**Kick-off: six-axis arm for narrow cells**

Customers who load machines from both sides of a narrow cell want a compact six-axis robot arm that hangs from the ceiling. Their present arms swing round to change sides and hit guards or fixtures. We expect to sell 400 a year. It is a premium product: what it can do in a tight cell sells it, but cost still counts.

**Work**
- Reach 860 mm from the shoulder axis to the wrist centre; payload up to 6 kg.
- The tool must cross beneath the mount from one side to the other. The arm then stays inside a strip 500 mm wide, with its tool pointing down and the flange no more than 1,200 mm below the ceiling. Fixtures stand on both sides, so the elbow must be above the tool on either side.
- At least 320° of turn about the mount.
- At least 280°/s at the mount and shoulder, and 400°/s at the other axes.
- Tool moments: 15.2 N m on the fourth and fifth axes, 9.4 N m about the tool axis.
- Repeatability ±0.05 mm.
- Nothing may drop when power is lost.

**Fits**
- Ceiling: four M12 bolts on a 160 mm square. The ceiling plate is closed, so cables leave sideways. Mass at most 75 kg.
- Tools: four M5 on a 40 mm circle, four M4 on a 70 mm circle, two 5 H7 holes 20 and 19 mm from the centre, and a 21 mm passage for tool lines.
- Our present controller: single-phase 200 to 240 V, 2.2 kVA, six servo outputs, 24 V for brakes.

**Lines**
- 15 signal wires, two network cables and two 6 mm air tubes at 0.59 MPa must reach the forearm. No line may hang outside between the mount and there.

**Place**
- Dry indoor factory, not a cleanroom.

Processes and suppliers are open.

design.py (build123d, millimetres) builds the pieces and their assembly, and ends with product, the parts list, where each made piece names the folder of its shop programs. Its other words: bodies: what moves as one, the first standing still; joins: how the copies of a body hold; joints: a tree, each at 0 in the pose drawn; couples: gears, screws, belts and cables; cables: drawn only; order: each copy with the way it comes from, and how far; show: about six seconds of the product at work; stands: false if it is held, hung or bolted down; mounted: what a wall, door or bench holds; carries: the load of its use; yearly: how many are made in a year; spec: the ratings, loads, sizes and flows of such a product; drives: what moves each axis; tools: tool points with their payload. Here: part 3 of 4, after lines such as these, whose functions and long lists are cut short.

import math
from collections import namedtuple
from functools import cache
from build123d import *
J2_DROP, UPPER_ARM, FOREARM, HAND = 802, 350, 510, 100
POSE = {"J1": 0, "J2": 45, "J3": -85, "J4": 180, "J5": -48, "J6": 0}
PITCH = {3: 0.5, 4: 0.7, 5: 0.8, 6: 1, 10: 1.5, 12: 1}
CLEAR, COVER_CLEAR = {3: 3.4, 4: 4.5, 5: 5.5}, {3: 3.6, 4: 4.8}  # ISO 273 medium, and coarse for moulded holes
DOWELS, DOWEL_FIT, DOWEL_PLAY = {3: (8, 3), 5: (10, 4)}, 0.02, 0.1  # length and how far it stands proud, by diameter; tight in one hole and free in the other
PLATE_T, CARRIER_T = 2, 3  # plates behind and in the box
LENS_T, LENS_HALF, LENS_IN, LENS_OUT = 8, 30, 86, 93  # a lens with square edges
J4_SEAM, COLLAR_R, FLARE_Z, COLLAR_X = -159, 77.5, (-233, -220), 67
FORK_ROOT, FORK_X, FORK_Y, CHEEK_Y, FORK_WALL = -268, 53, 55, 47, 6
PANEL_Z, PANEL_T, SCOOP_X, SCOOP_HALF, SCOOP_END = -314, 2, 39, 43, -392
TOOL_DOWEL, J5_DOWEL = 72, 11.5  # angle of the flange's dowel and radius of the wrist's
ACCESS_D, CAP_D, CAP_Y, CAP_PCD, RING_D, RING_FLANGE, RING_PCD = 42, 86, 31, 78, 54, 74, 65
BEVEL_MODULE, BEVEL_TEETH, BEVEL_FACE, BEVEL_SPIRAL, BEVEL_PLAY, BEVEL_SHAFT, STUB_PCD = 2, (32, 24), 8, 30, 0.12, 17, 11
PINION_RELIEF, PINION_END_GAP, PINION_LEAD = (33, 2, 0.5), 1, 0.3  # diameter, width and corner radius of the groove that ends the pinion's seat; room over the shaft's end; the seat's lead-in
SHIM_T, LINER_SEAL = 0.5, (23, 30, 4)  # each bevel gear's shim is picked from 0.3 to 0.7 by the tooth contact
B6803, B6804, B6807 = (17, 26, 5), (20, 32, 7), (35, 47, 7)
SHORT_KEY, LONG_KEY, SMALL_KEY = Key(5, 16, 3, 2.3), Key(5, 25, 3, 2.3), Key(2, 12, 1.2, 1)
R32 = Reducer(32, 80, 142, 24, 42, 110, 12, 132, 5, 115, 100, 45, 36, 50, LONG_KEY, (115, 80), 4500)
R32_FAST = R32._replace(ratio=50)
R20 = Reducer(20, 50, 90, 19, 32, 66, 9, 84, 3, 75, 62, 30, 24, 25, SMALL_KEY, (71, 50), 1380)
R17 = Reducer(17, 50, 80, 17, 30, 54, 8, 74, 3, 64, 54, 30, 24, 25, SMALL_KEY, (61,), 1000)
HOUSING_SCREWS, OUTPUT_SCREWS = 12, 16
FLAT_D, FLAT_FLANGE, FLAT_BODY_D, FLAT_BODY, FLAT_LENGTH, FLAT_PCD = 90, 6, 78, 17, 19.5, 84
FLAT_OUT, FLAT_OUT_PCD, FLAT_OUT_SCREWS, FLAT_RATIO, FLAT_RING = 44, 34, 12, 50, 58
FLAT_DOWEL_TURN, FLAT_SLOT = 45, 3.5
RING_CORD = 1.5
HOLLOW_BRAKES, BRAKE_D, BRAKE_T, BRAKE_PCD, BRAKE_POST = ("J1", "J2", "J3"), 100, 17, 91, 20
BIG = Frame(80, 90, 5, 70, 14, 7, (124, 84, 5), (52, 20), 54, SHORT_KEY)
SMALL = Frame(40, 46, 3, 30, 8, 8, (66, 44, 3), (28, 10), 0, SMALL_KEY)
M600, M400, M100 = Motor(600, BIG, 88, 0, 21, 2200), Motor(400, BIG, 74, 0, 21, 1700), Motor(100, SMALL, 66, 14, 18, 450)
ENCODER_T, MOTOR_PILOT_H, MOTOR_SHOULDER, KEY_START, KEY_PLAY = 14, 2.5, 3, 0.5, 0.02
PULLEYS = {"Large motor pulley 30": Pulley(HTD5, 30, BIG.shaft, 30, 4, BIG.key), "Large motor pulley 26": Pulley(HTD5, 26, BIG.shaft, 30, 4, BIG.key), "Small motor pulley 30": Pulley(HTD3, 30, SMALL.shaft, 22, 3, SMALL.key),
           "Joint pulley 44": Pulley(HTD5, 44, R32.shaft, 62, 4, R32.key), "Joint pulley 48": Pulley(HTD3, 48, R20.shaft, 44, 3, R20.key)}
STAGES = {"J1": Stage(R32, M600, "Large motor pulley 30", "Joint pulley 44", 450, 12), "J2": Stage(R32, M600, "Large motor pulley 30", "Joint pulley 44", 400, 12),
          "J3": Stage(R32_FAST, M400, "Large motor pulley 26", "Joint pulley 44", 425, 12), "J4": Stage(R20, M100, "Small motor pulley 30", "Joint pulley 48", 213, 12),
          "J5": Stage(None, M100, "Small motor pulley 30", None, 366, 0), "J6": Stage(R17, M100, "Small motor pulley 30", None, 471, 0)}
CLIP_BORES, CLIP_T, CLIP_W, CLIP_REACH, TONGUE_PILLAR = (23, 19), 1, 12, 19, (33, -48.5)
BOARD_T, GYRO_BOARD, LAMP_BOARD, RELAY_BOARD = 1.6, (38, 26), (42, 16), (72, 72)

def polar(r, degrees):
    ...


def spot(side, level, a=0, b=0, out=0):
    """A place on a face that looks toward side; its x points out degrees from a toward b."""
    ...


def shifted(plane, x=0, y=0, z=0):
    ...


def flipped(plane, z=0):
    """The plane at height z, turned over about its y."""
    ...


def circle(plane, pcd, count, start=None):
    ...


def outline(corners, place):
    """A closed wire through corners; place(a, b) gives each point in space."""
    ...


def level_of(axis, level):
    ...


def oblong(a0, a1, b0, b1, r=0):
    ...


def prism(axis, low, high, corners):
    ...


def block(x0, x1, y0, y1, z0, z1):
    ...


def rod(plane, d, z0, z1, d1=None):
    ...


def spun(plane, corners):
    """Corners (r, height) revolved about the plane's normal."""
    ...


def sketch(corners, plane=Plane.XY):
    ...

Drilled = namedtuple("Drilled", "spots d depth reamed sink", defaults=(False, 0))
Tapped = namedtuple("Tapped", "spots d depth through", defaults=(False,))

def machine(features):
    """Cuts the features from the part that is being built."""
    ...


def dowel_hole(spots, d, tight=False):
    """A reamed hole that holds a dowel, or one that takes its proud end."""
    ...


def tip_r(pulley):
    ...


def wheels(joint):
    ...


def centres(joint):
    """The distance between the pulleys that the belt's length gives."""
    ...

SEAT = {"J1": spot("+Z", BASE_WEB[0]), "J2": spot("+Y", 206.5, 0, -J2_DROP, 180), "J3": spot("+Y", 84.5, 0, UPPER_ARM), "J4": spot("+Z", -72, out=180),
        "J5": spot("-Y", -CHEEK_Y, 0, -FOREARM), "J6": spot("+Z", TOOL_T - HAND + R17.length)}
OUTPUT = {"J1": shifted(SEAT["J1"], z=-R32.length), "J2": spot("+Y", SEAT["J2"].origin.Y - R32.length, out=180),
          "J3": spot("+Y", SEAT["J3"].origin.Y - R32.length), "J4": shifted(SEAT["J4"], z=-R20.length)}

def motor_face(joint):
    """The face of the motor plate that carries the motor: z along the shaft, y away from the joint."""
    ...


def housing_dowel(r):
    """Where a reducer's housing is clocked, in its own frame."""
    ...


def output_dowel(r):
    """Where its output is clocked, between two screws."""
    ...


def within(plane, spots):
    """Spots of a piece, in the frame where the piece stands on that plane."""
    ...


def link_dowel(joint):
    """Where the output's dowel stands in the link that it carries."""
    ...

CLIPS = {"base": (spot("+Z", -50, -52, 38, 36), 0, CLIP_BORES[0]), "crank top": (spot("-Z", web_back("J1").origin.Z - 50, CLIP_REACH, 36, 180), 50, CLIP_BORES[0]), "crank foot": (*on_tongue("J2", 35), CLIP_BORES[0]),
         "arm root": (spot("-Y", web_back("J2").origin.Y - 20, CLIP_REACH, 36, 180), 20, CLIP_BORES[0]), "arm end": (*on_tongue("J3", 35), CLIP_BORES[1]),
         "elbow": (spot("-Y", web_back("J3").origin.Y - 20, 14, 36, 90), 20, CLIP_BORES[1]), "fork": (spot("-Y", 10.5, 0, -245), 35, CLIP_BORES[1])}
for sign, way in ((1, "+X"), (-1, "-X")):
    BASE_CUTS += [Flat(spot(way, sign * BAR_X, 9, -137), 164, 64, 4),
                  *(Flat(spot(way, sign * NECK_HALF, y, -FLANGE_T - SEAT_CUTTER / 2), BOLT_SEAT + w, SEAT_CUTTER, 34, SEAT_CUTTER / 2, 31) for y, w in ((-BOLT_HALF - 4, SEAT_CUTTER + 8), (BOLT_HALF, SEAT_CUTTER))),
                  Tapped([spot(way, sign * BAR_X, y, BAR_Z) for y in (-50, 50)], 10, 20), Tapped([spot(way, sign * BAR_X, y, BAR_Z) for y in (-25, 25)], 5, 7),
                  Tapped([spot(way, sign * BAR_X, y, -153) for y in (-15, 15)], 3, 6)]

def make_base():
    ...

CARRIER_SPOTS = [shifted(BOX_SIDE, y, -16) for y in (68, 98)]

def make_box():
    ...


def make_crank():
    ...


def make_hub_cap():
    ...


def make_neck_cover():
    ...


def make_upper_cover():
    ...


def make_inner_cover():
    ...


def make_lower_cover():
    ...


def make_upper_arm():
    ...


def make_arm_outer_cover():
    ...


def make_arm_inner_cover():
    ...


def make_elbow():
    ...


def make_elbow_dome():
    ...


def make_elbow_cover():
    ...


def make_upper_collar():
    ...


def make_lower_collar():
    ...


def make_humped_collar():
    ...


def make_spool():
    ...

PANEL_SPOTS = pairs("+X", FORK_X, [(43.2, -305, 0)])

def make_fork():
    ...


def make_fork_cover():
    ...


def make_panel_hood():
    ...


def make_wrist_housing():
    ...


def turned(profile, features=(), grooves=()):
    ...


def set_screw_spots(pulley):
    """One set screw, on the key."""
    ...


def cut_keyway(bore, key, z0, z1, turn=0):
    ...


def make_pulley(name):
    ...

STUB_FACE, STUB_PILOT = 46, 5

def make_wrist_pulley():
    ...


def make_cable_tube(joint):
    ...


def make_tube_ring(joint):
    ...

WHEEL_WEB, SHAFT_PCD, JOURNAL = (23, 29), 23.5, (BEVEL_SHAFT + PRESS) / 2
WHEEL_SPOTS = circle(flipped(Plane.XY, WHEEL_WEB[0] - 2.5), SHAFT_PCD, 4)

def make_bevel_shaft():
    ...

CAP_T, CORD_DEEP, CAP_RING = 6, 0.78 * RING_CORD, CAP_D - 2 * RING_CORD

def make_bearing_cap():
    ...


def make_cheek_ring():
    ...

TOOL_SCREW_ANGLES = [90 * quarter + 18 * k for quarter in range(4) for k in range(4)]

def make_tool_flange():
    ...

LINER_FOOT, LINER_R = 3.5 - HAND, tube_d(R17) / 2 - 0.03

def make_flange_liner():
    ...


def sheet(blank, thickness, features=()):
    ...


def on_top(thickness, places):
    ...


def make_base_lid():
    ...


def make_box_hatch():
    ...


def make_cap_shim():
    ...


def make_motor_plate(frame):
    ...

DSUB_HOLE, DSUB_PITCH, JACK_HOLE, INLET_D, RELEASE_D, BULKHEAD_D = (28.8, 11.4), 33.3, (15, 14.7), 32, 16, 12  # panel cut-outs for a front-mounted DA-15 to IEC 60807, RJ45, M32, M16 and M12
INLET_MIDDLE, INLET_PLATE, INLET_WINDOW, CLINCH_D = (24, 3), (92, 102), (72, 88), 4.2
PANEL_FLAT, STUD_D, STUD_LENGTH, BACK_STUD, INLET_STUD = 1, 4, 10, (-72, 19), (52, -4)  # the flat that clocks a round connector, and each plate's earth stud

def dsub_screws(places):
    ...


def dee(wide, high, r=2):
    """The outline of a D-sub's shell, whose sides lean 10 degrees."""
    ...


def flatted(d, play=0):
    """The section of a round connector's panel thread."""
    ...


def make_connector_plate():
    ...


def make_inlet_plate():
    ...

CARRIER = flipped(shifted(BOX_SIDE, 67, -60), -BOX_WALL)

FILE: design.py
RELAY_HOLES = [(a * (RELAY_BOARD[0] / 2 - 4), b * (RELAY_BOARD[1] / 2 - 4)) for a in (1, -1) for b in (1, -1)]
STANDOFF_H = 8


def carrier_blank():
    with BuildSketch() as blank:
        add(sketch(oblong(-39, 39, -39, 48, 3)))
    return blank.sketch


CARRIER_CUTS = [Tapped(on_top(CARRIER_T, [tuple(CARRIER.to_local_coords(s.origin))[:2] for s in CARRIER_SPOTS]), 3, CARRIER_T, True), Drilled(on_top(CARRIER_T, RELAY_HOLES), CLINCH_D, CARRIER_T + 0.5)]


def make_board_carrier():
    return sheet(carrier_blank(), CARRIER_T, CARRIER_CUTS)


# The user panel lies with its y along the fork's x; its two ears are bent up onto the fork's face.
PANEL = spot("+Z", PANEL_Z - 0.5 - PANEL_T, out=-90)
PANEL_DSUB, PANEL_JACKS, PANEL_HALF, EAR, EAR_HIGH, BEND_R = (0, 63.5), [(-27.5, 49), (27.5, 49)], 37.5, (39.5, 47), 16.5, 2
EAR_ROOT = FORK_X + PANEL_T + BEND_R


def panel_blank(ears=0):
    """The panel's face; with ears, their flat length."""
    with BuildSketch() as blank:
        Circle(COLLAR_R - 2.5)
        add(sketch([(-PANEL_HALF, SCOOP_X + 0.5), (PANEL_HALF, SCOOP_X + 0.5), *(corners := [(PANEL_HALF, EAR_ROOT + 1.5), (EAR[0], EAR_ROOT + 1.5), (EAR[0], EAR_ROOT - ears), (EAR[1], EAR_ROOT - ears), (EAR[1], 90)]),
                    *((-x, y) for x, y in corners[::-1])]), mode=Mode.INTERSECT)
        with Locations(PANEL_DSUB):
            add(dee(*DSUB_HOLE), mode=Mode.SUBTRACT)
        with Locations(*dsub_screws([PANEL_DSUB])):
            Circle(CLEAR[3] / 2, mode=Mode.SUBTRACT)
        with Locations(*PANEL_JACKS):
            Rectangle(*JACK_HOLE, mode=Mode.SUBTRACT)
    return blank.sketch


PANEL_CUTS = [Drilled([spot("+Y", FORK_X + PANEL_T, s.origin.Y, s.origin.Z - PANEL.origin.Z) for s in PANEL_SPOTS], CLEAR[3], PANEL_T + 0.5)]


def make_user_panel():
    ear = [(EAR_ROOT + 0.5, 0), (FORK_X, 0, BEND_R + PANEL_T), (FORK_X, EAR_HIGH), (FORK_X + PANEL_T, EAR_HIGH), (FORK_X + PANEL_T, PANEL_T, BEND_R), (EAR_ROOT + 0.5, PANEL_T)]
    with BuildPart() as part:
        extrude(panel_blank(), PANEL_T, dir=(0, 0, 1))
        add([prism("X", s * EAR[0], s * EAR[1], ear) for s in (1, -1)])
        machine(PANEL_CUTS)
    return part.part


PLUG_T = 1.5


def plug_blank():
    with BuildSketch() as blank:
        Circle(ACCESS_D / 2 - 0.1)
    return blank.sketch


def make_wrist_plug():
    return sheet(plug_blank(), PLUG_T)


def lens_blank():
    with BuildSketch() as blank:
        Circle(LENS_OUT)
        Circle(LENS_IN, mode=Mode.SUBTRACT)
        add(sketch([(0, 40), *((s * x, y) for s in (1, -1) for y, x in [polar(140, LENS_HALF + 9.1)])]), mode=Mode.INTERSECT)
    return blank.sketch


def make_lamp_lens():
    return sheet(lens_blank(), LENS_T)


# ---------------------------------------------------------------- circuit boards
def board(size, holes):
    with BuildPart() as part:
        with BuildSketch():
            RectangleRounded(*size, 2)
            with Locations(*holes):
                Circle(1.6, mode=Mode.SUBTRACT)
        extrude(amount=BOARD_T)
    return part.part


def end_holes(size):
    return [(s * (size[0] / 2 - 4), 0) for s in (1, -1)]


# Where the boards' sockets stand.
RELAY_SOCKETS = {"signal": (-6, -30), **{f"J{k + 1}": (-21 + 15.5 * (k % 3), 26 - 9 * (k // 3)) for k in range(6)}, "crank gyro": (25, 22), "arm gyro": (25, 13), "lamp": (20, -30)}
CELL_HOLDER, CELL_PEGS = (6, -8), 17
GYRO_SOCKET, LAMP_SOCKET, SOCKET_H = (0, 8.5), (0, -4), 8


def make_relay_board():
    return board(RELAY_BOARD, RELAY_HOLES + [(CELL_HOLDER[0] + s * CELL_PEGS / 2, CELL_HOLDER[1]) for s in (1, -1)])


def make_gyro_board():
    return board(GYRO_BOARD, end_holes(GYRO_BOARD))


def make_lamp_board():
    return board(LAMP_BOARD, end_holes(LAMP_BOARD))


# ---------------------------------------------------------------- bought units
PLAY = 0.05


def female(spots, d, depth):
    return [{"male": False, "d": d, "pitch": PITCH[d], "from": [round(v, 3) for v in s.origin], "to": [round(v, 3) for v in shifted(s, z=-depth).origin]} for s in spots]


def bores(spots, d, depth):
    add([rod(s, d, -depth, 0.5) for s in spots], mode=Mode.SUBTRACT)


def cord_groove(d, z, way):
    """An O-ring's groove in a face at height z that looks along way."""
    add(spun(Plane.XY, oblong(d / 2 - 0.25, d / 2 + RING_CORD + 0.3, z + way, z - way * CORD_DEEP)), mode=Mode.SUBTRACT)


def race(r):
    """Radii of a reducer's crossed roller race and of its flexspline."""
    return r.out_d / 2 - 3.5, r.out_pcd / 2 - r.screw - 3


def post_spots(r):
    """Where the posts of a hollow brake stand on the input cover; the belt runs past the first on both sides."""
    return circle(Plane.XY.offset(r.pilot_h), BRAKE_PCD, 3, 90) if r.size == R32.size else []


def make_reducer_housing(r):
    """Outer ring of the crossed roller bearing, flexspline and input cover."""
    (track, cup), shaft, mid = race(r), r.shaft / 2 + 1.5 + PLAY, -r.flange / 2
    with BuildPart() as part:
        revolve(sketch([(shaft, r.pilot_h), (r.pilot / 2 - 0.5, r.pilot_h), (r.pilot / 2, r.pilot_h - 0.5), (r.pilot / 2, 0), (r.d / 2, 0), (r.d / 2, -r.flange), (track + 4, -r.flange), (track + 4, 4 - r.flange), (track + PLAY, 4 - r.flange),
                        (track + PLAY, mid - 3), (track + 3 + PLAY, mid), (track + PLAY, mid + 3), (track + PLAY, -3), (cup, -3), (cup, 5 - r.length), (cup - 1, 5 - r.length), (cup - 1, -3), (shaft, -3)], Plane.XZ), Axis.Z)
        cord_groove(r.rings[0], 0, 1)
        bores(circle(Plane.XY, r.pcd, HOUSING_SCREWS), CLEAR[r.screw], r.flange + 1)
        machine([dowel_hole([housing_dowel(r)], r.screw, tight=True)])
        if post_spots(r):
            bores(post_spots(r), 4, 7)
    return part.part


def reducer_taps(r):
    face = flipped(Plane.XY, -r.length)
    return [shifted(spot("-Z", -r.length), *polar(r.out_pcd / 2, a)) for a in TOOL_SCREW_ANGLES] if r is R17 else circle(face, r.out_pcd, OUTPUT_SCREWS, 0)


def make_reducer_output(r):
    """Inner ring, circular spline and output cover."""
    (track, cup), shaft, mid = race(r), LINER_SEAL[1] / 2 if r is R17 else r.shaft / 2 + PLAY, -r.flange / 2
    with BuildPart() as part:
        revolve(sketch([(shaft, -r.length), (r.out_d / 2 - 0.5, -r.length), (r.out_d / 2, 0.5 - r.length), (r.out_d / 2, -r.flange - 0.5), (track, -r.flange - 0.5), (track, mid - 3), (track + 3, mid), (track, mid + 3), (track, -3.5),
                        (cup + 0.3, -3.5), (cup + 0.3, 4.5 - r.length), (shaft, 4.5 - r.length)], Plane.XZ), Axis.Z)
        for d in r.rings[1:]:
            cord_groove(d, -r.length, -1)
        bores(reducer_taps(r), r.screw, 10)
        machine([dowel_hole([output_dowel(r)], r.screw)])
    return part.part


def make_wave_generator(r):
    """The hollow input shaft with its cam and keyway; on J6 it ends short of the liner's seal."""
    cam, bore, shaft, foot = race(r)[1] - 1.3, r.bore / 2, r.shaft / 2 - 0.01, 4.6 - r.length
    nose = [(bore, foot)] if r is R17 else [(bore, 0.5 - r.length), (shaft, 0.5 - r.length), (shaft, foot)]
    with BuildPart() as part:
        revolve(sketch([*nose, (shaft + 2.5, foot), (shaft + 2.5, foot + 1), (cam, foot + 1), (cam, foot + 9), (shaft + 2.5, foot + 9), (shaft + 2.5, -3.1), (shaft + 1.5, -3.1),
                        (shaft + 1.5, r.pilot_h + 1), (shaft, r.pilot_h + 1), (shaft, r.tail - 0.4), (shaft - 0.4, r.tail), (bore, r.tail)], Plane.XZ), Axis.Z)
        cut_key_seat(r, r.pilot_h + 1)
    return part.part


def make_lip_seal(r):
    track = race(r)[0]
    return turned([(track + 4, 0.2 - r.flange), (track + 4, 4 - r.flange), (track + 1.2, 4 - r.flange), (track + 1.2, 3 - r.flange), (track + 0.02, 2.4 - r.flange), (track + 0.02, 1.8 - r.flange), (track + 1.2, 0.2 - r.flange)])


def make_liner_seal():
    outside, wide = LINER_SEAL[1] / 2 + 0.015, LINER_SEAL[2]
    return turned([(outside - 0.3, wide), (outside, wide - 0.3), (outside, 0), (LINER_R + 1, 0), (LINER_R - 0.01, wide - 1.5), (LINER_R - 0.01, wide - 1), (LINER_R + 1, wide - 0.5), (LINER_R + 1.8, 1), (outside - 1, 1), (outside - 1, wide)])


FLAT_TAPS, FLAT_OUT_TAPS, STUB_TAPS = circle(Plane.XY, FLAT_PCD, 8), circle(flipped(Plane.XY, -FLAT_LENGTH), FLAT_OUT_PCD, FLAT_OUT_SCREWS), circle(spot("+Z", STUB_FACE - CHEEK_Y), STUB_PCD, 3, 0)
FLAT_TRACK, FLAT_CUP, FLAT_DOWEL = 32, 26, spot("-Z", -FLAT_LENGTH, J5_DOWEL)


def make_flat_housing():
    with BuildPart() as part:
        revolve(sketch([(11, 0), (FLAT_D / 2 - 0.5, 0), (FLAT_D / 2, -0.5), (FLAT_D / 2, -FLAT_FLANGE), (FLAT_BODY_D / 2, -FLAT_FLANGE), (FLAT_BODY_D / 2, -FLAT_BODY), (FLAT_TRACK + PLAY, -FLAT_BODY),
                        (FLAT_TRACK + PLAY, -14), (FLAT_TRACK + 3 + PLAY, -11), (FLAT_TRACK + PLAY, -8), (FLAT_TRACK + PLAY, -2.5),
                        (FLAT_CUP, -2.5), (FLAT_CUP, -10), (FLAT_CUP - 0.8, -10), (FLAT_CUP - 0.8, -3.5), (BEVEL_SHAFT / 2 + PLAY, -3.5), (BEVEL_SHAFT / 2 + PLAY, -1.5), (11, -1.5)], Plane.XZ), Axis.Z)
        cord_groove(FLAT_RING, 0, 1)
        bores(FLAT_TAPS, 3, FLAT_FLANGE + 0.5)
        with BuildSketch():  # a hole for one dowel, and for the other a slot that points at it, both made to order
            with Locations(polar(FLAT_PCD / 2, FLAT_DOWEL_TURN)):
                Circle((3 + DOWEL_FIT) / 2)
            with Locations(polar(-FLAT_PCD / 2, FLAT_DOWEL_TURN)):
                SlotOverall(FLAT_SLOT, 3 + DOWEL_FIT, rotation=FLAT_DOWEL_TURN)
        extrude(amount=-FLAT_FLANGE - 0.5, mode=Mode.SUBTRACT)
    return part.part


def make_flat_output():
    with BuildPart() as part:
        revolve(sketch([(0, -FLAT_LENGTH), (FLAT_OUT / 2 - 0.4, -FLAT_LENGTH), (FLAT_OUT / 2, 0.4 - FLAT_LENGTH), (FLAT_OUT / 2, -FLAT_BODY), (FLAT_TRACK, -FLAT_BODY), (FLAT_TRACK, -14), (FLAT_TRACK + 3, -11), (FLAT_TRACK, -8), (FLAT_TRACK, -3),
                        (FLAT_CUP + 0.3, -3), (FLAT_CUP + 0.3, -11), (BEVEL_SHAFT / 2 + PLAY, -11), (BEVEL_SHAFT / 2 + PLAY, -15.1), (0, -15.1)], Plane.XZ), Axis.Z)
        bores(FLAT_OUT_TAPS, 3, 7)
        machine([dowel_hole([FLAT_DOWEL], 3)])
    return part.part

def make_flat_generator():
    r, face = BEVEL_SHAFT / 2, STUB_FACE - CHEEK_Y
    with BuildPart() as part:
        revolve(sketch([(STUB_PILOT / 2, face), (r, face), (r, -3.6), (11, -3.6), (11, -5), (FLAT_CUP - 1.1, -5), (FLAT_CUP - 1.1, -10), (r, -10), (r, -15), (0, -15), (0, face - 4), (STUB_PILOT / 2, face - 4)], Plane.XZ), Axis.Z)
        bores(STUB_TAPS, 3, 7)
    return part.part


def square(frame):
    return sketch(oblong(-frame.side / 2, frame.side / 2, -frame.side / 2, frame.side / 2, frame.screw))


def socket_size(frame):
    return (16, 11, 12) if frame is BIG else (12, 7, 9)


def motor_sockets(motor):
    """The mouths of the power, encoder and brake sockets; the motor's front face is z = 0."""
    frame, (w, h, _) = motor.frame, socket_size(motor.frame)
    places = [(0, ENCODER_T + 9 - motor.length), (0, ENCODER_T / 2 - motor.length), (0, motor.brake / 2)]
    if frame is BIG:
        return [spot("+Y", frame.side / 2 + h, x, z) for x, z in places]
    return [spot("+X", w / 2, frame.side / 2 + h / 2, z) for x, z in places]


def socket(motor, k):
    frame, (w, h, deep) = motor.frame, socket_size(motor.frame)
    z = motor_sockets(motor)[k].origin.Z
    add(block(-w / 2, w / 2, frame.side / 2 - (frame.side / 5 if k == 1 else 1), frame.side / 2 + h, z - deep / 2, z + deep / 2))


def make_motor_stator(motor):
    frame, back = motor.frame, ENCODER_T - motor.length
    notch = frame.pcd / math.sqrt(8) - frame.screw - 0.5
    with BuildPart() as part:
        extrude(square(frame), -back, dir=(0, 0, -1))
        with Locations((0, 0, -frame.ear)), PolarLocations(notch * math.sqrt(2), 4, 45):
            Box(30, 30, 80, rotation=(0, 0, -45), align=(Align.MIN, Align.MIN, Align.MAX), mode=Mode.SUBTRACT)
        Cylinder(frame.pilot / 2, MOTOR_PILOT_H, align=(Align.CENTER, Align.CENTER, Align.MIN))
        socket(motor, 0)
        revolve(sketch([(0, back - 1), (frame.shaft / 2 + 1.5 + PLAY, back - 1), (frame.shaft / 2 + 1.5 + PLAY, back + 6), (frame.side / 4 + 0.4, back + 6), (frame.side / 4 + 0.4, -8), (frame.shaft / 2 + 1.5 + PLAY, -8), (frame.shaft / 2 + 1.5 + PLAY, 4), (0, 4)], Plane.XZ), Axis.Z, mode=Mode.SUBTRACT)
        bores(circle(Plane.XY, frame.pcd, 4), CLEAR[frame.screw], frame.ear + 0.5)
    return part.part


def make_motor_encoder(motor):
    r, back = motor.frame.side * 0.4, ENCODER_T - motor.length
    with BuildPart() as part:
        revolve(sketch([(0, -motor.length), (r, -motor.length, 2), (r, back), (r - 3, back), (r - 3, 3 - motor.length), (0, 3 - motor.length)], Plane.XZ), Axis.Z)
        socket(motor, 1)
    return part.part


def key_seat(frame, start):
    """The floor of the keyway in the shaft of a motor's frame or of a reducer, whose pulley begins at height start."""
    return spot("+X", frame.shaft / 2 - frame.key.in_shaft, 0, start + KEY_START + frame.key.length / 2, 90)


def cut_key_seat(frame, start):
    length, side = (frame.key.length + KEY_PLAY) / 2, (frame.key.side + KEY_PLAY) / 2
    add(Solid.extrude(sketch(oblong(-length, length, -side, side, side), key_seat(frame, start)), (frame.key.side, 0, 0)), mode=Mode.SUBTRACT)


def make_key(key):
    with BuildPart() as part:
        with BuildSketch():
            SlotOverall(key.length, key.side)
        extrude(amount=key.side)
    return part.part


def make_motor_rotor(motor):
    """Shaft, magnets and encoder disc. A flat drives the brake disc, and a key the pulley."""
    frame, back, step = motor.frame, ENCODER_T - motor.length, motor.brake + MOTOR_SHOULDER
    neck, end, r = frame.shaft / 2 + 1.5, motor.brake + motor.pulley, frame.shaft / 2 - 0.01
    with BuildPart() as part:
        revolve(sketch([(0, back - 6), (frame.side / 5, back - 6), (frame.side / 5, back - 5), (neck, back - 5), (neck, back + 6.1), (frame.side / 4, back + 6.1), (frame.side / 4, -8.1), (neck, -8.1), (neck, step), (r, step),
                        (r, end - 0.4), (r - 0.4, end), (0, end)], Plane.XZ), Axis.Z)
        cut_key_seat(frame, step)
        if motor.brake:
            add(block(neck - 1, 20, -10, 10, MOTOR_PILOT_H + 2, step + 0.2), mode=Mode.SUBTRACT)
    return part.part


def make_brake_body(motor):
    frame, t, neck = motor.frame, motor.brake, motor.frame.shaft / 2 + 2
    with BuildPart() as part:
        extrude(square(frame), t, dir=(0, 0, 1))
        Cylinder(frame.pilot / 2, t + MOTOR_PILOT_H, align=(Align.CENTER, Align.CENTER, Align.MIN))
        socket(motor, 2)
        revolve(sketch([(0, 0), (frame.pilot / 2 + 0.02, 0), (frame.pilot / 2 + 0.02, MOTOR_PILOT_H + 0.3), (neck, MOTOR_PILOT_H + 0.3), (neck, 4.9), (frame.side * 0.4, 4.9), (frame.side * 0.4, 8.1), (neck, 8.1), (neck, t + 4), (0, t + 4)], Plane.XZ), Axis.Z, mode=Mode.SUBTRACT)
        bores(circle(spot("+Z", t), frame.pcd, 4), CLEAR[frame.screw], t + 1)
    return part.part


def make_brake_disc(motor):
    frame, neck = motor.frame, motor.frame.shaft / 2 + 1.52
    with BuildPart() as part:
        with BuildSketch(Plane.XY.offset(5)):
            Circle(frame.side * 0.4 - 0.5)
            add(sketch(oblong(-20, neck - 1, -20, 20)) & Face(Wire.make_circle(neck)), mode=Mode.SUBTRACT)
        extrude(amount=3)
    return part.part


BRAKE_HUB, BRAKE_DISC, BRAKE_SOCKET = (28, 8), (40, 3, 7), spot("+Y", 20, -36, BRAKE_T + 3.5)
BRAKE_SPOTS = circle(Plane.XY.offset(BRAKE_T), BRAKE_PCD, 3, 90)


def make_hollow_brake_body():
    (hub, high), (r, low, top), bore, mouth = BRAKE_HUB, BRAKE_DISC, R32.shaft / 2 + 3, BRAKE_SOCKET.origin
    with BuildPart() as part:
        revolve(sketch([(hub + 0.5, 0), (BRAKE_D / 2, 0), (BRAKE_D / 2, BRAKE_T, 1), (bore, BRAKE_T), (bore, high + 0.1), (hub + 0.5, high + 0.1), (hub + 0.5, top + 0.1), (r + 0.5, top + 0.1), (r + 0.5, low - 0.1), (hub + 0.5, low - 0.1)], Plane.XZ), Axis.Z)
        add(block(mouth.X - 6, mouth.X + 6, mouth.Y - 9, mouth.Y, BRAKE_T - 1, BRAKE_T + 7))
        bores(BRAKE_SPOTS, CLEAR[4], BRAKE_T + 1)
    return part.part


def make_hollow_brake_disc():
    (hub, high), (r, low, top), bore = BRAKE_HUB, BRAKE_DISC, R32.shaft / 2
    with BuildPart() as part:
        revolve(sketch([(bore, 0.3), (bore + 0.3, 0), (hub, 0), (hub, low), (r, low), (r, top), (hub, top), (hub, high), (bore, high)], Plane.XZ), Axis.Z)
        cut_keyway(R32.shaft, R32.key, -1, high + 1)
    return part.part


def make_belt(joint):
    """The belt round the joint's pulley at the origin and the motor's on +y; its teeth are drawn along the free spans only"""
    small, large = wheels(joint)
    belt, span = small.belt, centres(joint)
    slant = math.degrees(math.asin((tip_r(large) - tip_r(small)) / span))

    def loop(grow):
        (x0, y0), (x1, y1) = polar(tip_r(large) + grow, slant), polar(tip_r(small) + grow, slant)
        return Face(Wire([Edge.make_three_point_arc((-x0, y0), (0, -tip_r(large) - grow), (x0, y0)), Edge.make_line((x0, y0), (x1, span + y1)),
                          Edge.make_three_point_arc((x1, span + y1), (0, span + tip_r(small) + grow), (-x1, span + y1)), Edge.make_line((-x1, span + y1), (-x0, y0))]))
    first, last = (math.sqrt(2 * tip_r(p) * belt.height) + 2 * belt.tooth for p in (large, small))
    count = int((span * math.cos(math.radians(slant)) - first - last) / belt.pitch) + 1
    root, way = Vector(polar(tip_r(large) - belt.height + belt.tooth, slant)), Vector(polar(1, slant + 90))
    with BuildPart() as part:
        with BuildSketch():
            add(loop(belt.back))
            add(loop(0.01), mode=Mode.SUBTRACT)
            with Locations(*((s * p.X, p.Y) for k in range(count) for p in [root + way * (first + k * belt.pitch)] for s in (1, -1))):
                Circle(belt.tooth)
        extrude(amount=belt.width / 2, both=True)
    return part.part


def bevel_gear(teeth, mate, blank, phase, hand):
    """Spiral bevel teeth on cones from the origin, cut from a blank about Z; the gear lies on the +z side."""
    m, cone = BEVEL_MODULE, math.atan2(teeth, mate)
    reach, virtual = m * math.hypot(teeth, mate) / 2, m * teeth / 2 / math.cos(cone)
    pressure = math.atan(math.tan(math.radians(20)) / math.cos(math.radians(BEVEL_SPIRAL)))
    base, involute = virtual * math.cos(pressure), lambda a: math.tan(a) - a

    def flank(rise):
        half = (math.pi * m - BEVEL_PLAY) / (4 * virtual) + involute(pressure) - involute(math.acos(min(1, base / (virtual + rise))))
        return cone + math.atan2(rise, reach), math.degrees(half) / math.cos(cone)

    def section(z):
        """A gap between two teeth; it winds on with the distance from the apex, at the spiral angle."""
        wound = lambda slant: hand * math.degrees(math.tan(math.radians(BEVEL_SPIRAL)) / math.sin(cone) * math.log(z / math.cos(slant) / (reach - BEVEL_FACE / 2)))
        return outline([polar(z * math.tan(slant), a + wound(slant)) for slant, a in gap], level_of("Z", z))
    side = [flank(m * k) for k in (-1.25, -0.6, 0, 0.55, 1.1)]
    gap = [*((slant, phase + half) for slant, half in side[::-1]), *((slant, phase + 360 / teeth - half) for slant, half in side)]
    low, high = min(z for r, z in bevel_rim(teeth, mate)) - 2, max(z for r, z in bevel_rim(teeth, mate)) + 2
    with BuildPart() as part:
        revolve(sketch(blank, Plane.XZ), Axis.Z)
        with PolarLocations(0, teeth):
            add(Solid.make_loft([section(low + (high - low) * k / 5) for k in range(6)]), mode=Mode.SUBTRACT)
    return part.part


def bevel_rim(teeth, mate):
    """Corners of a bevel gear's toothed rim: toe root, toe tip, heel tip, heel root."""
    pitch = Vector(teeth, mate) * (BEVEL_MODULE / 2)
    out, toe = Vector(mate, -teeth).normalized() * BEVEL_MODULE, 1 - BEVEL_FACE / pitch.length
    return [(p.X, p.Y) for p in ((pitch - out * 1.6) * toe, (pitch + out) * toe, pitch + out, pitch - out * 1.6)]


def make_bevel_wheel():
    rim, (front, back), bore = bevel_rim(*BEVEL_TEETH), WHEEL_WEB, BEVEL_SHAFT / 2 + 0.02
    blank = [(bore, front), (rim[0][0] - 2, front), *rim, (rim[3][0] - 1, back), (9.9, back), (9.9, CAP_Y), (bore, CAP_Y)]
    with BuildPart() as part:
        add(bevel_gear(*BEVEL_TEETH, blank, 90 + 180 / BEVEL_TEETH[0], 1))
        bores(WHEEL_TAPS, 3, back - front + 0.5)
    return part.part


WHEEL_TAPS = [shifted(s, z=-2.5) for s in WHEEL_SPOTS]
PINION_BACK, PINION_HUB = -SEAT["J6"].origin.Z - R17.pilot_h - 1 - SHIM_T, 41
PINION_FLOOR = -SEAT["J6"].origin.Z - R17.tail - PINION_END_GAP
PINION_TAPS = [spot("-X", -PINION_HUB / 2, 0, PINION_BACK - 6, 90)]


def make_bevel_pinion():
    """The toothed head is solid down to the liner's passage. Seat and keyway lie in the hub behind it, and run out into a relief groove."""
    rim, bore, seat, (relief_d, relief_w, corner) = bevel_rim(*BEVEL_TEETH[::-1]), R17.bore / 2, R17.shaft / 2, PINION_RELIEF
    relief_end = PINION_FLOOR + relief_w
    blank = [(bore, rim[0][1]), *rim, (PINION_HUB / 2, rim[3][1] + 1), (PINION_HUB / 2, PINION_BACK), (seat + PINION_LEAD, PINION_BACK), (seat, PINION_BACK - PINION_LEAD),
             (seat, relief_end), (relief_d / 2, relief_end, corner), (relief_d / 2, PINION_FLOOR, corner), (bore, PINION_FLOOR)]
    with BuildPart() as part:
        add(bevel_gear(*BEVEL_TEETH[::-1], blank, 270, -1))
        cut_keyway(R17.shaft, R17.key, PINION_FLOOR + relief_w / 2, PINION_BACK + 1, 180)
        bores(PINION_TAPS, 3, PINION_HUB / 2 - seat + 0.5)
    return part.part


def make_bearing_ring(size, inner):
    bore, outside, width = size[0] / 2, size[1] / 2, size[2]
    track, mid = bore + (outside - bore) * 0.32, width / 2
    gap = 0 if inner else PLAY
    race_way = [(track + gap, 0), (track + gap, mid - 1), (track + 1 + gap, mid), (track + gap, mid + 1), (track + gap, width)]
    return turned([(bore, width), (bore, 0), *race_way] if inner else [*race_way, (outside - 0.3, width), (outside, width - 0.3), (outside, 0.3), (outside - 0.3, 0)])


def hexagon(flats, z0, z1):
    return prism("Z", z0, z1, [polar(flats / math.sqrt(3), 60 * k) for k in range(6)])


SCREW_HEADS = {"ISO4762": {3: (5.5, 3, 2.5), 4: (7, 4, 3), 5: (8.5, 5, 4)}, "ISO7045": {3: (5.6, 2.4), 4: (8, 3.1)}}


def make_screw(standard, d, length):
    r, tip = d / 2, 0.12 * d
    shank = [(0, -length), (r - tip, -length), (r, tip - length)]
    with BuildPart() as part:
        if standard == "ISO4762":
            head, high, key = SCREW_HEADS[standard][d]
            revolve(sketch([*shank, (r, 0), (head / 2, 0), (head / 2, 0.9 * high), (0.45 * head, high), (0, high)], Plane.XZ), Axis.Z)
            add(hexagon(key, 0.45 * high, high + 1), mode=Mode.SUBTRACT)
        elif standard == "ISO7045":
            head, high = SCREW_HEADS[standard][d]
            revolve(sketch([*shank, (r, 0), (head / 2, 0), (head / 2, high, 0.55 * high), (0, high)], Plane.XZ), Axis.Z)
            with Locations((0, 0, high)):
                Box(d, d / 5, high, mode=Mode.SUBTRACT)
                Box(d / 5, d, high, mode=Mode.SUBTRACT)
        else:
            head = [(r, -0.62 * d), (1.12 * d, 0)] if standard == "ISO10642" else [(r, 0)]
            revolve(sketch([*shank, *head, (0, 0)], Plane.XZ), Axis.Z)
            add(hexagon(d * (0.66 if standard == "ISO10642" else 0.5), -0.5 * d, 1), mode=Mode.SUBTRACT)
    return part.part


WASHERS = {3: (7, 0.5), 5: (10, 1)}


def make_washer_screw(d, length):
    """A cap screw with a captive washer, whose underside is z = 0."""
    across, thick = WASHERS[d]
    with BuildPart() as part:
        with Locations((0, 0, thick)):
            add(make_screw("ISO4762", d, length))
        Cylinder(across / 2, thick, align=(Align.CENTER, Align.CENTER, Align.MIN))
    return part.part


SEMS = {3: ((7, 0.5), (5.5, 0.7), (5.5, 2)), 4: ((9, 0.8), (7, 1), (7, 2.6))}  # JIS B 1188: plain washer, spring washer and pan head, each across and high


def sems_stack(d):
    return SEMS[d][0][1] + SEMS[d][1][1]


def make_sems_screw(d, length):
    """A pan head screw with a captive spring washer, drawn pressed flat, on a captive plain washer, whose underside is z = 0."""
    (plain, thick), (spring, coil), (head, high) = SEMS[d]
    r, tip, neck = d / 2, 0.12 * d, sems_stack(d)
    with BuildPart() as part:
        revolve(sketch([(0, neck - length), (r - tip, neck - length), (r, neck - length + tip), (r, 0), (plain / 2, 0), (plain / 2, thick), (spring / 2, thick), (spring / 2, neck - coil / 5), (spring / 2 - coil / 5, neck),
                        (head / 2, neck + coil / 5), (head / 2, neck + high, 0.55 * high), (0, neck + high)], Plane.XZ), Axis.Z)
        with Locations((0, 0, neck + high)):
            Box(d, d / 5, high, mode=Mode.SUBTRACT)
            Box(d / 5, d, high, mode=Mode.SUBTRACT)
    return part.part


def make_nut(d, flats, high):
    with BuildPart() as part:
        add(hexagon(flats, 0, high))
        Hole(d / 2)
    return part.part


def make_o_ring(d):
    with BuildPart() as part:
        Torus((d + RING_CORD) / 2, RING_CORD / 2)
    return part.part


DOWEL_LENGTH, DOWEL_SUNK = 16, 12  # the J5 reducer's stand proud, to be drawn by


def make_dowel(d, length):
    return turned([(0, 0), (0.4 * d, 0), (d / 2, d / 10), (d / 2, length - d / 10), (0.4 * d, length), (0, length)])


def make_stud():
    return turned([(0, 0), (STUD_D / 2, 0), (STUD_D / 2, STUD_LENGTH - 0.5), (STUD_D / 2 - 0.5, STUD_LENGTH), (0, STUD_LENGTH)])


NIPPLE_THREAD = 5


def make_grease_nipple():
    with BuildPart() as part:
        revolve(sketch([(0, -NIPPLE_THREAD), (3, -NIPPLE_THREAD), (3, 3), (2.3, 4), (2.3, 5), (3.25, 6.2, 1), (1.5, 8.5), (0, 8.5)], Plane.XZ), Axis.Z)
        add(hexagon(7, 0, 3))
    return part.part


def make_standoff():
    return turned(oblong(1.5, CLINCH_D / 2, 0, STANDOFF_H))


def make_clinch_nut():
    return turned([(1.5, -0.9), (CLINCH_D / 2, -0.9), (CLINCH_D / 2, 0), (3.15, 0), (3.15, 1.5), (1.5, 1.5)])


def make_pillar(d, flats, length, stud, deep):
    with BuildPart() as part:
        add(hexagon(flats, 0, length))
        add(rod(Plane.XY, d, -stud, 0))
        bores([spot("+Z", length)], d, deep)
    return part.part


def make_clip(bore):
    eye = spot("+Y", 0, CLIP_REACH, bore / 2 + CLIP_T)
    with BuildPart() as part:
        add([rod(eye, bore + 2 * CLIP_T, -CLIP_W / 2, CLIP_W / 2), block(-6, CLIP_REACH - 1, -CLIP_W / 2, CLIP_W / 2, 0, 2 * CLIP_T)])
        add([rod(eye, bore, -CLIP_W, CLIP_W), rod(Plane.XY, CLEAR[4], -1, 4)], mode=Mode.SUBTRACT)
    return part.part


DSUB_BACK, JACK_BACK, INLET_THREAD, BULKHEAD_BACK, ELBOW_HIGH = 9, 16, 10, 14, 9.5


def make_dsub():
    """DA-15 socket, flange on z = 0."""
    with BuildPart() as part:
        extrude(sketch(oblong(-19.6, 19.6, -6.25, 6.25, 1)), 1)
        extrude(dee(24.7, 7.9), 7, dir=(0, 0, 1))
        extrude(dee(27.5, 10.7), DSUB_BACK, dir=(0, 0, -1))
        bores(on_top(1, dsub_screws([(0, 0)])), 3.2, 2)
        bores(on_top(7, [(2.74 * (k - 3.5), 1.4) for k in range(8)] + [(2.74 * (k - 3), -1.4) for k in range(7)]), 1.1, 4)
    return part.part


def make_jack():
    """RJ45 coupler whose two barbs catch behind the panel."""
    w, h = JACK_HOLE[0] / 2 - 0.1, JACK_HOLE[1] / 2 - 0.1
    with BuildPart() as part:
        add([block(-8.7, 8.7, -8, 8, 0, 10), block(-w, w, -h, h, -JACK_BACK, 0)])
        add([prism("Y", -4, 4, [(s * (w - 0.5), -PLATE_T - 0.05), (s * (w + 0.6), -PLATE_T - 0.05), (s * (w - 0.5), -PLATE_T - 6)]) for s in (1, -1)])
        add([block(-6, 6, -3.5, 4, -2, 11), block(-2.2, 2.2, -6, 0, -2, 11)], mode=Mode.SUBTRACT)
    return part.part


Coding = namedtuple("Coding", "bore keys rings pins")  # the plug's bore, the keys' angles, the circle and count of each ring of contacts, and whether they are pins
POWER_CODE = Coding(33, (90,), ((26, 18), (17.5, 12), (9, 6), (0, 1)), True)
SIGNAL_CODE = Coding(28, (30, 150, 270), ((21, 16), (14, 10), (7, 6)), False)
RELEASE_CODE = Coding(16.6, (90,), ((11, 7), (0, 1)), False)


def make_round_connector(thread, flats, length, code, cap=0):
    """A coded push-pull connector on a panel thread with a flat; cap: the length of its cap nut."""
    r, bore, floor = flats / 2 - 0.2, code.bore / 2, length - 11
    contacts = [s for pcd, count in code.rings for s in circle(spot("+Z", floor), pcd, count)]
    with BuildPart() as part:
        extrude(flatted(thread), INLET_THREAD, dir=(0, 0, -1))
        add([hexagon(flats, 0, 3), spun(Plane.XY, [(0, 1), (r, 1), (r, length, 1), (0, length)])])
        if cap:
            add(hexagon(flats, length - 5 - cap, length - 5))
        add(rod(Plane.XY, code.bore, floor, length + 1), mode=Mode.SUBTRACT)
        add([Solid.extrude(sketch(oblong(bore - 1, bore + 0.5, -1, 1), spot("+Z", floor - 1, out=a)), (0, 0, 11)) for a in code.keys])
        if code.pins:
            add([rod(s, 1.5, -1, 7) for s in contacts])
        else:
            bores(contacts, 1.5, 8)
    return part.part


def make_air_union():
    """Through the panel, with a push-in socket at each end."""
    with BuildPart() as part:
        add([rod(Plane.XY, BULKHEAD_D, -BULKHEAD_BACK, 9), hexagon(16, 0, 4), rod(Plane.XY, 13, 9, 11)])
        Hole(3)
    return part.part


def make_earth_lug():
    with BuildPart() as part:
        add([rod(Plane.XY, 8, 0, 0.8), block(-2, 2, 0, 8, 0, 0.8), rod(spot("+Y", 7, 0, 2.1), 4.2, 0, 5), block(-1, 1, 7, 12, 0, 0.8)])
        add([rod(Plane.XY, 4.3, -1, 2), rod(spot("+Y", 8.5, 0, 2.1), 2.6, 0, 5)], mode=Mode.SUBTRACT)
    return part.part


def make_air_elbow():
    """Through the wall, with a push-in socket inside and a swivelling one outside."""
    mouth = spot("+X", 0, 0, ELBOW_HIGH)
    with BuildPart() as part:
        add([rod(Plane.XY, BULKHEAD_D, -BULKHEAD_BACK, 0), hexagon(14, 0, 3), rod(Plane.XY, 10, 3, 15), rod(mouth, 10.6, 0, 13), rod(mouth, 11.5, 13, 15)])
        add([rod(Plane.XY, 6, -BULKHEAD_BACK, -1), rod(Plane.XY, 4, -1, 12), rod(mouth, 6, 3, 16), rod(mouth, 4.4, -1, 3)], mode=Mode.SUBTRACT)
    return part.part


# ---------------------------------------------------------------- the pieces
CAST, STEEL, STRONG_STEEL, ALU, COVER_RESIN = "aluminium A356", "mild steel S235", "structural steel S355", "aluminium 6061-T6", "PC-ABS V0"
PAINT, RESIN = "#eceeed paint", "#eceeed plastic"
SHAPES, PIECES = {}, {}


def own(name, make, material, finish):
    SHAPES[name], PIECES[name] = cache(make), {"folder": name.lower().replace(" ", "_"), "material": material, "finish": finish}


def bought(name, make, sold_as, **more):
    SHAPES[name], PIECES[name] = cache(make), {"bought": sold_as, **more}


def male(d, pitch, length):
    return [{"male": True, "d": d, "pitch": pitch, "from": [0, 0, 0], "to": [0, 0, -length]}]


# The castings that carry the arm come from the foundry solution treated and aged to T6.
for name, make in {"Base": make_base, "Connector box": make_box, "Crank": make_crank, "Upper arm": make_upper_arm, "Elbow": make_elbow, "Fork": make_fork, "Wrist housing": make_wrist_housing}.items():
    own(name, make, CAST, PAINT)
own("Spool", make_spool, CAST, "aluminium")
for name, make in {"Hub cap": make_hub_cap, "Neck cover": make_neck_cover, "Upper cover": make_upper_cover, "Inner cover": make_inner_cover, "Lower cover": make_lower_cover, "Arm outer cover": make_arm_outer_cover,
                   "Arm inner cover": make_arm_inner_cover, "Elbow dome": make_elbow_dome, "Elbow cover": make_elbow_cover, "Upper collar": make_upper_collar, "Lower collar": make_lower_collar,
                   "Humped collar": make_humped_collar, "Fork cover": make_fork_cover, "Panel hood": make_panel_hood}.items():
    own(name, make, COVER_RESIN, RESIN)
own("Lamp lens", make_lamp_lens, "acrylic", "#ff9400 plastic")
own("Base lid", make_base_lid, STEEL, PAINT)
own("Box hatch", make_box_hatch, STEEL, PAINT)
own("Connector plate", make_connector_plate, STEEL, PAINT)
own("Inlet plate", make_inlet_plate, STEEL, "zinc steel")
own("Board carrier", make_board_carrier, STEEL, "zinc steel")
own("Large motor plate", lambda: make_motor_plate(BIG), STEEL, "zinc steel")
own("Small motor plate", lambda: make_motor_plate(SMALL), STEEL, "zinc steel")
own("User panel", make_user_panel, STRONG_STEEL, "zinc steel")
own("Wrist plug", make_wrist_plug, "aluminium 5052-H32", PAINT)
for name in PULLEYS:
    own(name, lambda name=name: make_pulley(name), ALU, "aluminium")
own("Wrist pulley", make_wrist_pulley, ALU, "aluminium")
for joint in ("J1", "J4"):
    size = STAGES[joint].reducer.size
    own(f"Cable tube {size}", lambda joint=joint: make_cable_tube(joint), "acetal (POM)", "white plastic")
    own(f"Tube ring {size}", lambda joint=joint: make_tube_ring(joint), "acetal (POM)", "white plastic")
own("Bevel shaft", make_bevel_shaft, "steel C45", "steel")
own("Bearing cap", make_bearing_cap, ALU, "aluminium")
own("Cap shim", make_cap_shim, "stainless steel 304", "steel")
own("Cheek ring", make_cheek_ring, ALU, "aluminium")
own("Tool flange", make_tool_flange, "steel C45", "dark grey steel")
own("Flange liner", make_flange_liner, ALU, "black anodised aluminium")
for name, make in {"Relay board": make_relay_board, "Gyro board": make_gyro_board, "Lamp board": make_lamp_board}.items():
    own(name, make, "FR4", "green plastic")

REDUCER_NAMES = {r: f"Reducer {r.size} i{r.ratio}" for r in (R32, R32_FAST, R20, R17)}
for r, name in REDUCER_NAMES.items():
    unit, steel = f"strain wave reducer, hollow-shaft unit size {r.size}, {r.ratio}:1, crossed roller output bearing", {"material": "steel", "finish": "steel"}
    unit += ", input shaft with shielded bearings and gap seals, 0.08 N m to start" if r.size < R32.size else ""
    posts_on = {"threads": female(post_spots(r), 4, 7)} if post_spots(r) else {}
    bought(f"{name} housing", lambda r=r: make_reducer_housing(r), unit, grams=round(0.5 * r.grams), **posts_on, **steel)
    bought(f"{name} output", lambda r=r: make_reducer_output(r), unit, grams=round(0.33 * r.grams), threads=female(reducer_taps(r), r.screw, 10), **steel)
    bought(f"{name} wave generator", lambda r=r: make_wave_generator(r), unit, grams=round(0.17 * r.grams), **steel)
    bought(f"{name} lip seal", lambda r=r: make_lip_seal(r), unit, grams=6, material="rubber NBR", finish="black rubber")
unit = f"strain wave reducer, flat unit size 20, {FLAT_RATIO}:1, crossed roller output bearing, input shaft carried at its inner end"
bought("Flat reducer housing", make_flat_housing, unit, grams=330, threads=female(FLAT_TAPS, 3, FLAT_FLANGE), **steel)
bought("Flat reducer output", make_flat_output, unit, grams=230, threads=female(FLAT_OUT_TAPS, 3, 7), **steel)
bought("Flat reducer wave generator", make_flat_generator, unit, grams=90, threads=female(STUB_TAPS, 3, 7), **steel)
for d in (*R32.rings, *R20.rings, *R17.rings, FLAT_RING, round(CAP_RING)):
    bought(f"O-ring {d}", lambda d=d: make_o_ring(d), f"ORING {d}x{RING_CORD}", material="rubber NBR")
bought("Liner seal", make_liner_seal, "radial lip seal {} x {} x {}".format(*LINER_SEAL), grams=2, material="rubber NBR", finish="black rubber")

MOTOR_NAMES = {M600: "Shoulder motor", M400: "Elbow motor", M100: "Wrist motor"}
for m, name in MOTOR_NAMES.items():
    unit = f"AC servo motor {m.watts} W 200 V, {m.frame.side} frame, 3000/6500 rpm, keyed shaft, multi-turn absolute encoder, thermal protector" + (", long shaft" if m.brake else "")
    bought(f"{name} stator", lambda m=m: make_motor_stator(m), unit, grams=round(0.7 * m.grams), material="steel", finish="dark grey paint")
    bought(f"{name} rotor", lambda m=m: make_motor_rotor(m), unit, grams=round(0.25 * m.grams), **steel)
    bought(f"{name} encoder", lambda m=m: make_motor_encoder(m), unit, grams=round(0.05 * m.grams), material="PBT-GF30", finish="black plastic")
for name, body, disc, unit, grams in (("Large brake", make_hollow_brake_body, make_hollow_brake_disc, f"spring-applied hollow brake 24 V 12 W, 3.5 N m, {BRAKE_D} x {BRAKE_T}, keyed {R32.shaft} bore", (650, 100)),
                                      ("Small brake", lambda: make_brake_body(M100), lambda: make_brake_disc(M100), f"spring-applied brake 24 V 7 W, 0.5 N m, {SMALL.side} frame", (129, 11))):
    bought(f"{name} body", body, unit, grams=grams[0], material="steel", finish="zinc steel")
    bought(f"{name} disc", disc, unit, grams=grams[1], **steel)
for key in (SHORT_KEY, LONG_KEY, SMALL_KEY):
    bought(f"Key {key.side}x{key.length}", lambda key=key: make_key(key), f"parallel key DIN 6885 A {key.side} x {key.side} x {key.length}", grams=round(key.side ** 2 * key.length / 135, 1), **steel)
for joint, stage in STAGES.items():
    belt = wheels(joint)[0].belt
    bought(f"{joint} belt", lambda joint=joint: make_belt(joint), f"toothed belt HTD {stage.belt_length}-{belt.pitch}M-{belt.width}, high-power grade", material="rubber CR", finish="black rubber", grams=round(stage.belt_length * belt.width * belt.pitch / 1200))
bought("Bevel wheel", make_bevel_wheel, f"spiral bevel gear, module {BEVEL_MODULE}, {BEVEL_TEETH[0]} teeth, {BEVEL_SPIRAL} degrees right hand, hardened and lapped, bored and tapped to order", grams=140, threads=female(WHEEL_TAPS, 3, 6), **steel)
bought("Bevel pinion", make_bevel_pinion, f"spiral bevel gear, module {BEVEL_MODULE}, {BEVEL_TEETH[1]} teeth, {BEVEL_SPIRAL} degrees left hand, hardened and lapped, bored, counterbored, keyed in the hub and tapped to order", grams=150, threads=female(PINION_TAPS, 3, 5.5), **steel)
bought("Pinion shim", lambda: turned(oblong(R17.shaft / 2 + 0.05, 21, 0, SHIM_T)), f"shim ring DIN 988 {R17.shaft} x 42 x {SHIM_T}", grams=2.7, **steel)
for ring in ("inner", "outer"):
    bought(f"Bearing 6804 {ring}", lambda ring=ring: make_bearing_ring(B6804, ring == "inner"), "ball bearing 6804-ZZ C3 20 x 32 x 7", grams=9, **steel)
    bought(f"Bearing 6803 {ring}", lambda ring=ring: make_bearing_ring(B6803, ring == "inner"), "ball bearing 6803-2RS C3 17 x 26 x 5", grams=4, **steel)
    bought(f"Bearing 6807 {ring}", lambda ring=ring: make_bearing_ring(B6807, ring == "inner"), "ball bearing 6807-2RS 35 x 47 x 7", grams=14, **steel)
for d, length in ((3, DOWEL_LENGTH), *((d, sizes[0]) for d, sizes in DOWELS.items())):
    bought(f"Dowel {d}x{length}", lambda d=d, length=length: make_dowel(d, length), f"ISO2338 {d}x{length}")
bought("Earth stud", make_stud, f"STUD M{STUD_D}x{STUD_LENGTH}")
bought("Standoff", make_standoff, f"STANDOFF M3x{STANDOFF_H}")
bought("Clinch nut", make_clinch_nut, "CLINCH M3")
plated, brass = {"material": "steel", "finish": "zinc steel"}, {"material": "brass", "finish": "chrome"}
bought("Grease nipple", make_grease_nipple, "grease nipple DIN 71412 A M6", grams=2, threads=male(6, 1, NIPPLE_THREAD), **plated)
for length in sorted({BRAKE_POST, *(length for place, length, bore in CLIPS.values() if length)}):
    bought(f"Pillar {length}", lambda length=length: make_pillar(4, 7, length, 5, 9), f"hexagon pillar M4 x {length}, male and female", grams=length // 4, threads=male(4, 0.7, 5) + female([spot("+Z", length)], 4, 9), **plated)
for bore in CLIP_BORES:
    bought(f"Harness clip {bore}", lambda bore=bore: make_clip(bore), f"cushioned P-clip {bore} x {CLIP_W}, DIN 3016", grams=12, **plated)
bought("D-sub socket", make_dsub, "D-sub socket DA-15, removable crimp contacts", grams=12, **plated)
bought("Jack post", lambda: make_pillar(3, 4.8, 5, 6.5, 4), "D-sub jack post M3, male and female", grams=1, threads=male(3, 0.5, 6.5) + female([spot("+Z", 5)], 3, 4), **brass)
bought("Nut M3", lambda: make_nut(3, 5.5, 2.4), "ISO4032 M3")
bought("Nut M4", lambda: make_nut(4, 7, 3.2), "ISO4032 M4")
bought("Network socket", make_jack, f"RJ45 Cat 5e snap-in coupler for a {PLATE_T} mm panel", grams=9, material="PC", finish="#8d8c82 plastic")
# Neither of the controller's plugs enters the other's inlet: the bores, the keys and the gender differ. The live side of the motor power has the sockets.
for name, code, rating in (("Power connector", POWER_CODE, "37 removable pins, 250 V 15 A, leading earth contact, one key"), ("Signal connector", SIGNAL_CODE, "32 removable sockets, 60 V 3 A, three keys")):
    bought(name, lambda code=code: make_round_connector(INLET_D, 38, 42, code, 12), f"push-pull panel connector M{INLET_D} x 1.5, {rating}", grams=130, threads=male(INLET_D, 1.5, INLET_THREAD), **brass)
bought("Brake release socket", lambda: make_round_connector(RELEASE_D, 22, 14, RELEASE_CODE), f"round panel connector M{RELEASE_D} x 1.5, 8 contacts, 30 V 2 A", grams=25, threads=male(RELEASE_D, 1.5, INLET_THREAD), **brass)
for d, flats in ((INLET_D, 36), (RELEASE_D, 19)):
    bought(f"Locknut M{d}", lambda d=d, flats=flats: make_nut(d, flats, 4), f"panel locknut M{d} x 1.5", grams=d // 3, threads=[{"male": False, "d": d, "pitch": 1.5, "from": [0, 0, 0], "to": [0, 0, 4]}], **brass)
bought("Earth lug", make_earth_lug, "ring terminal M4 for the earth wire, DIN 46234", grams=1, material="copper", finish="zinc steel")
bought("Earth lock washer", lambda: turned(oblong(2.15, 4, 0, 0.5)), "toothed lock washer DIN 6798 A 4.3", grams=0.1, material="spring steel", finish="zinc steel")
bought("Air union", make_air_union, "push-in bulkhead union for 6 mm tube, M12 x 1, 1 MPa", grams=18, threads=male(BULKHEAD_D, 1, BULKHEAD_BACK), **brass)
bought("Bulkhead nut", lambda: make_nut(BULKHEAD_D, 18, 6), "ISO4035 M12x1")
bought("Air elbow", make_air_elbow, "push-in bulkhead swivel elbow for 6 mm tube, M12 x 1, 1 MPa", grams=16, material="brass", finish="light grey plastic", threads=male(BULKHEAD_D, 1, BULKHEAD_BACK))
# Cap screws are grade 12.9, tightened to 7.5 N m (M5), 3.7 (M4) and 1.6 (M3) for the aluminium; those that carry a link have captive washers where they bear on it.
# Those on the cable tubes' acetal flanges get only 0.13 N m.
# Every screw, nut and pillar in a drive or on a moving link is set with medium threadlocker, but for the covers' screws.
# Those, and the screws of the hatch and the connector plate, are kept tight by their spring washers; on the plastic they get 0.45 N m (M4) and 0.2 (M3), under 15 MPa below the plain washer.
SCREW_KINDS = {"Cap screw": "ISO4762", "Pan screw": "ISO7045", "Countersunk screw": "ISO10642", "Set screw": "ISO4026"}

# ---------------------------------------------------------------- where each copy goes, and in which order
CEILING = J2_DROP - polar(UPPER_ARM, POSE["J2"])[0] + polar(FOREARM, POSE["J2"] + POSE["J3"])[0] + FORK_X
LINK = {"base": Pos(0, 0, CEILING)}
LINK["crank"] = LINK["base"] * Rot(0, 0, POSE["J1"])
LINK["arm"] = LINK["crank"] * Pos(0, 0, -J2_DROP) * Rot(0, POSE["J2"], 0)
LINK["elbow"] = LINK["fork"] = LINK["arm"] * Pos(0, 0, UPPER_ARM) * Rot(0, POSE["J3"], 0)
LINK["wrist"] = LINK["flange"] = LINK["fork"] * Pos(0, 0, -FOREARM) * Rot(0, POSE["J5"], 0)
CHAIN = ["base", "crank", "arm", "elbow", "fork", "wrist", "flange"]
PLACES, BODIES, JOINS, ORDER = {}, {link: [] for link in CHAIN}, [], []
JOINTS, COUPLES, DRIVES = [], [], []


def world(link, plane):
    return Plane(LINK[link] * plane.location)


def numbers(vector, digits=5):
    return [round(v, digits) for v in vector]


def copy(piece, link, plane=Plane.XY, body=None):
    """Places a copy in a link's frame, and gives its name."""
    PLACES.setdefault(piece, []).append(LINK[link] * plane.location)
    name = f"{piece}-{len(PLACES[piece])}"
    BODIES.setdefault(body or link, []).append(name)
    return name


def way(link, side):
    return numbers(world(link, side if isinstance(side, Plane) else spot(side, 0)).z_dir)


def put(steps, names, link=None, side=None, travel=0):
    """A step: the copies come from a side of the link, or along a plane's normal."""
    steps.append({"put": names, **({"from": way(link, side), "travel": travel} if link else {})})


def fit(steps, piece, link, plane=Plane.XY, side=None, travel=60, body=None):
    name = copy(piece, link, plane, body)
    put(steps, [name], link if steps else None, side or plane, travel)
    return name


def group(steps, title, inner, link, side, travel):
    steps.append({"group": title, "steps": inner})
    put(steps, ["@" + title], link, side, travel)

def screws(steps, kind, d, length, link, spots, grip=0, body=None, singly=False, travel=0):
    """Screws whose heads bear grip above the spots; those that point the same way go in together, unless singly."""
    piece, batches = f"{kind} M{d}x{length}", {}
    if kind in SCREW_KINDS:
        bought(piece, lambda: make_screw(SCREW_KINDS[kind], d, length), f"{SCREW_KINDS[kind]} M{d}x{length}")
    elif kind == "Sems screw":
        bought(piece, lambda: make_sems_screw(d, length), f"pan head screw M{d} x {length} with captive spring washer and plain washer, JIS B 1188", grams=round(d * d * (length + 2.5 * d) / 165, 1), threads=male(d, PITCH[d], length - sems_stack(d)), **plated)
    else:
        bought(piece, lambda: make_washer_screw(d, length), f"socket cap screw M{d} x {length} with captive washer, ISO 10644", grams=round(d * d * (length + 2.5 * d) / 165, 1), threads=male(d, PITCH[d], length - WASHERS[d][1]), **steel)
    for s in spots:
        batches.setdefault(len(batches) if singly else tuple(way(link, s)), (s, []))[1].append(copy(piece, link, shifted(s, z=grip), body))
    for s, names in batches.values():
        put(steps, names, link, s, travel or length + 6)


def hinge(name, on_body, moves, link, plane, **more):
    axis = world(link, plane)
    JOINTS.append({"name": name, "type": "hinge", "on": on_body, "moves": moves, "at": numbers(axis.origin), "axis": numbers(axis.z_dir, 7), **more})


def links_of(joint):
    k = int(joint[1])
    return CHAIN[k - 1], CHAIN[k]


def dowel_in(steps, d, link, place, holder):
    length, proud = DOWELS[d]
    JOINS.append([fit(steps, f"Dowel {d}x{length}", link, shifted(place, z=proud - length), travel=length), holder, "press"])


def dowelled(piece, joint):
    """The steps that begin a link on the bench. The output's dowel is pressed into the link, so that no press force passes the reducer's bearing."""
    steps, link = [], links_of(joint)[1]
    holder = fit(steps, piece, link)
    dowel_in(steps, STAGES[joint].reducer.screw, link, link_dowel(joint), holder)
    return steps


def key_in(steps, frame, link, plane, start, body):
    fit(steps, f"Key {frame.key.side}x{frame.key.length}", link, within(plane, [key_seat(frame, start)])[0], travel=10, body=body)


def set_screw_on(steps, d, link, spots, bore, hub, key, body):
    screws(steps, "Set screw", d, 6, link, spots, (bore - hub) / 2 + key.side - key.in_shaft + 6, body)


def pulley_on(steps, name, link, plane, body):
    pulley = PULLEYS[name]
    wheel = fit(steps, name, link, plane, travel=40, body=body)
    set_screw_on(steps, pulley.set_screw, link, within(plane, set_screw_spots(pulley)), pulley.bore, pulley.hub, pulley.key, body)
    return wheel


def reducer_unit(joint):
    """The steps that make a hollow reducer ready on the bench, with its housing's dowel, O-rings and key."""
    (link, carried), r, seat, steps = links_of(joint), STAGES[joint].reducer, SEAT[joint], []
    out = shifted(OUTPUT[joint], z=r.length) if joint in OUTPUT else seat
    name = REDUCER_NAMES[r]
    housing, generator = copy(f"{name} housing", link, seat), copy(f"{name} wave generator", link, seat, f"{joint} input")
    output = copy(f"{name} output", carried, out)
    put(steps, [housing, generator, output, copy(f"{name} lip seal", link, seat)])
    dowel_in(steps, r.screw, link, *within(seat, [housing_dowel(r)]), housing)
    if r is R17:
        JOINS.append([fit(steps, "Liner seal", carried, shifted(out, z=-r.length), flipped(out), 8), output, "press"])
        fit(steps, "Pinion shim", link, shifted(seat, z=r.pilot_h + 1), travel=30, body=f"{joint} input")
    key_in(steps, r, link, seat, r.pilot_h + 1, f"{joint} input")
    fit(steps, f"O-ring {r.rings[0]}", link, shifted(seat, z=-0.28 * RING_CORD), travel=r.tail + 5)
    for d in r.rings[1:]:
        fit(steps, f"O-ring {d}", carried, flipped(out, 0.28 * RING_CORD - r.length), travel=8)
    hinge(f"{joint} input", link, f"{joint} input", link, seat)
    COUPLES.append({"follows": f"{joint} input", "drive": joint, "ratio": r.ratio + 1, "between": [generator, output], "unit": True})
    return steps


def motor_front(joint):
    """The stator's front face. J2's sockets look toward the hub, where there is room for the plugs and a hand."""
    front = shifted(motor_face(joint), z=-STAGES[joint].motor.brake)
    return Plane(front.origin, -front.x_dir, front.z_dir) if joint == "J2" else front


def brake_seat(joint):
    return shifted(SEAT[joint], z=R32.pilot_h + BRAKE_POST)
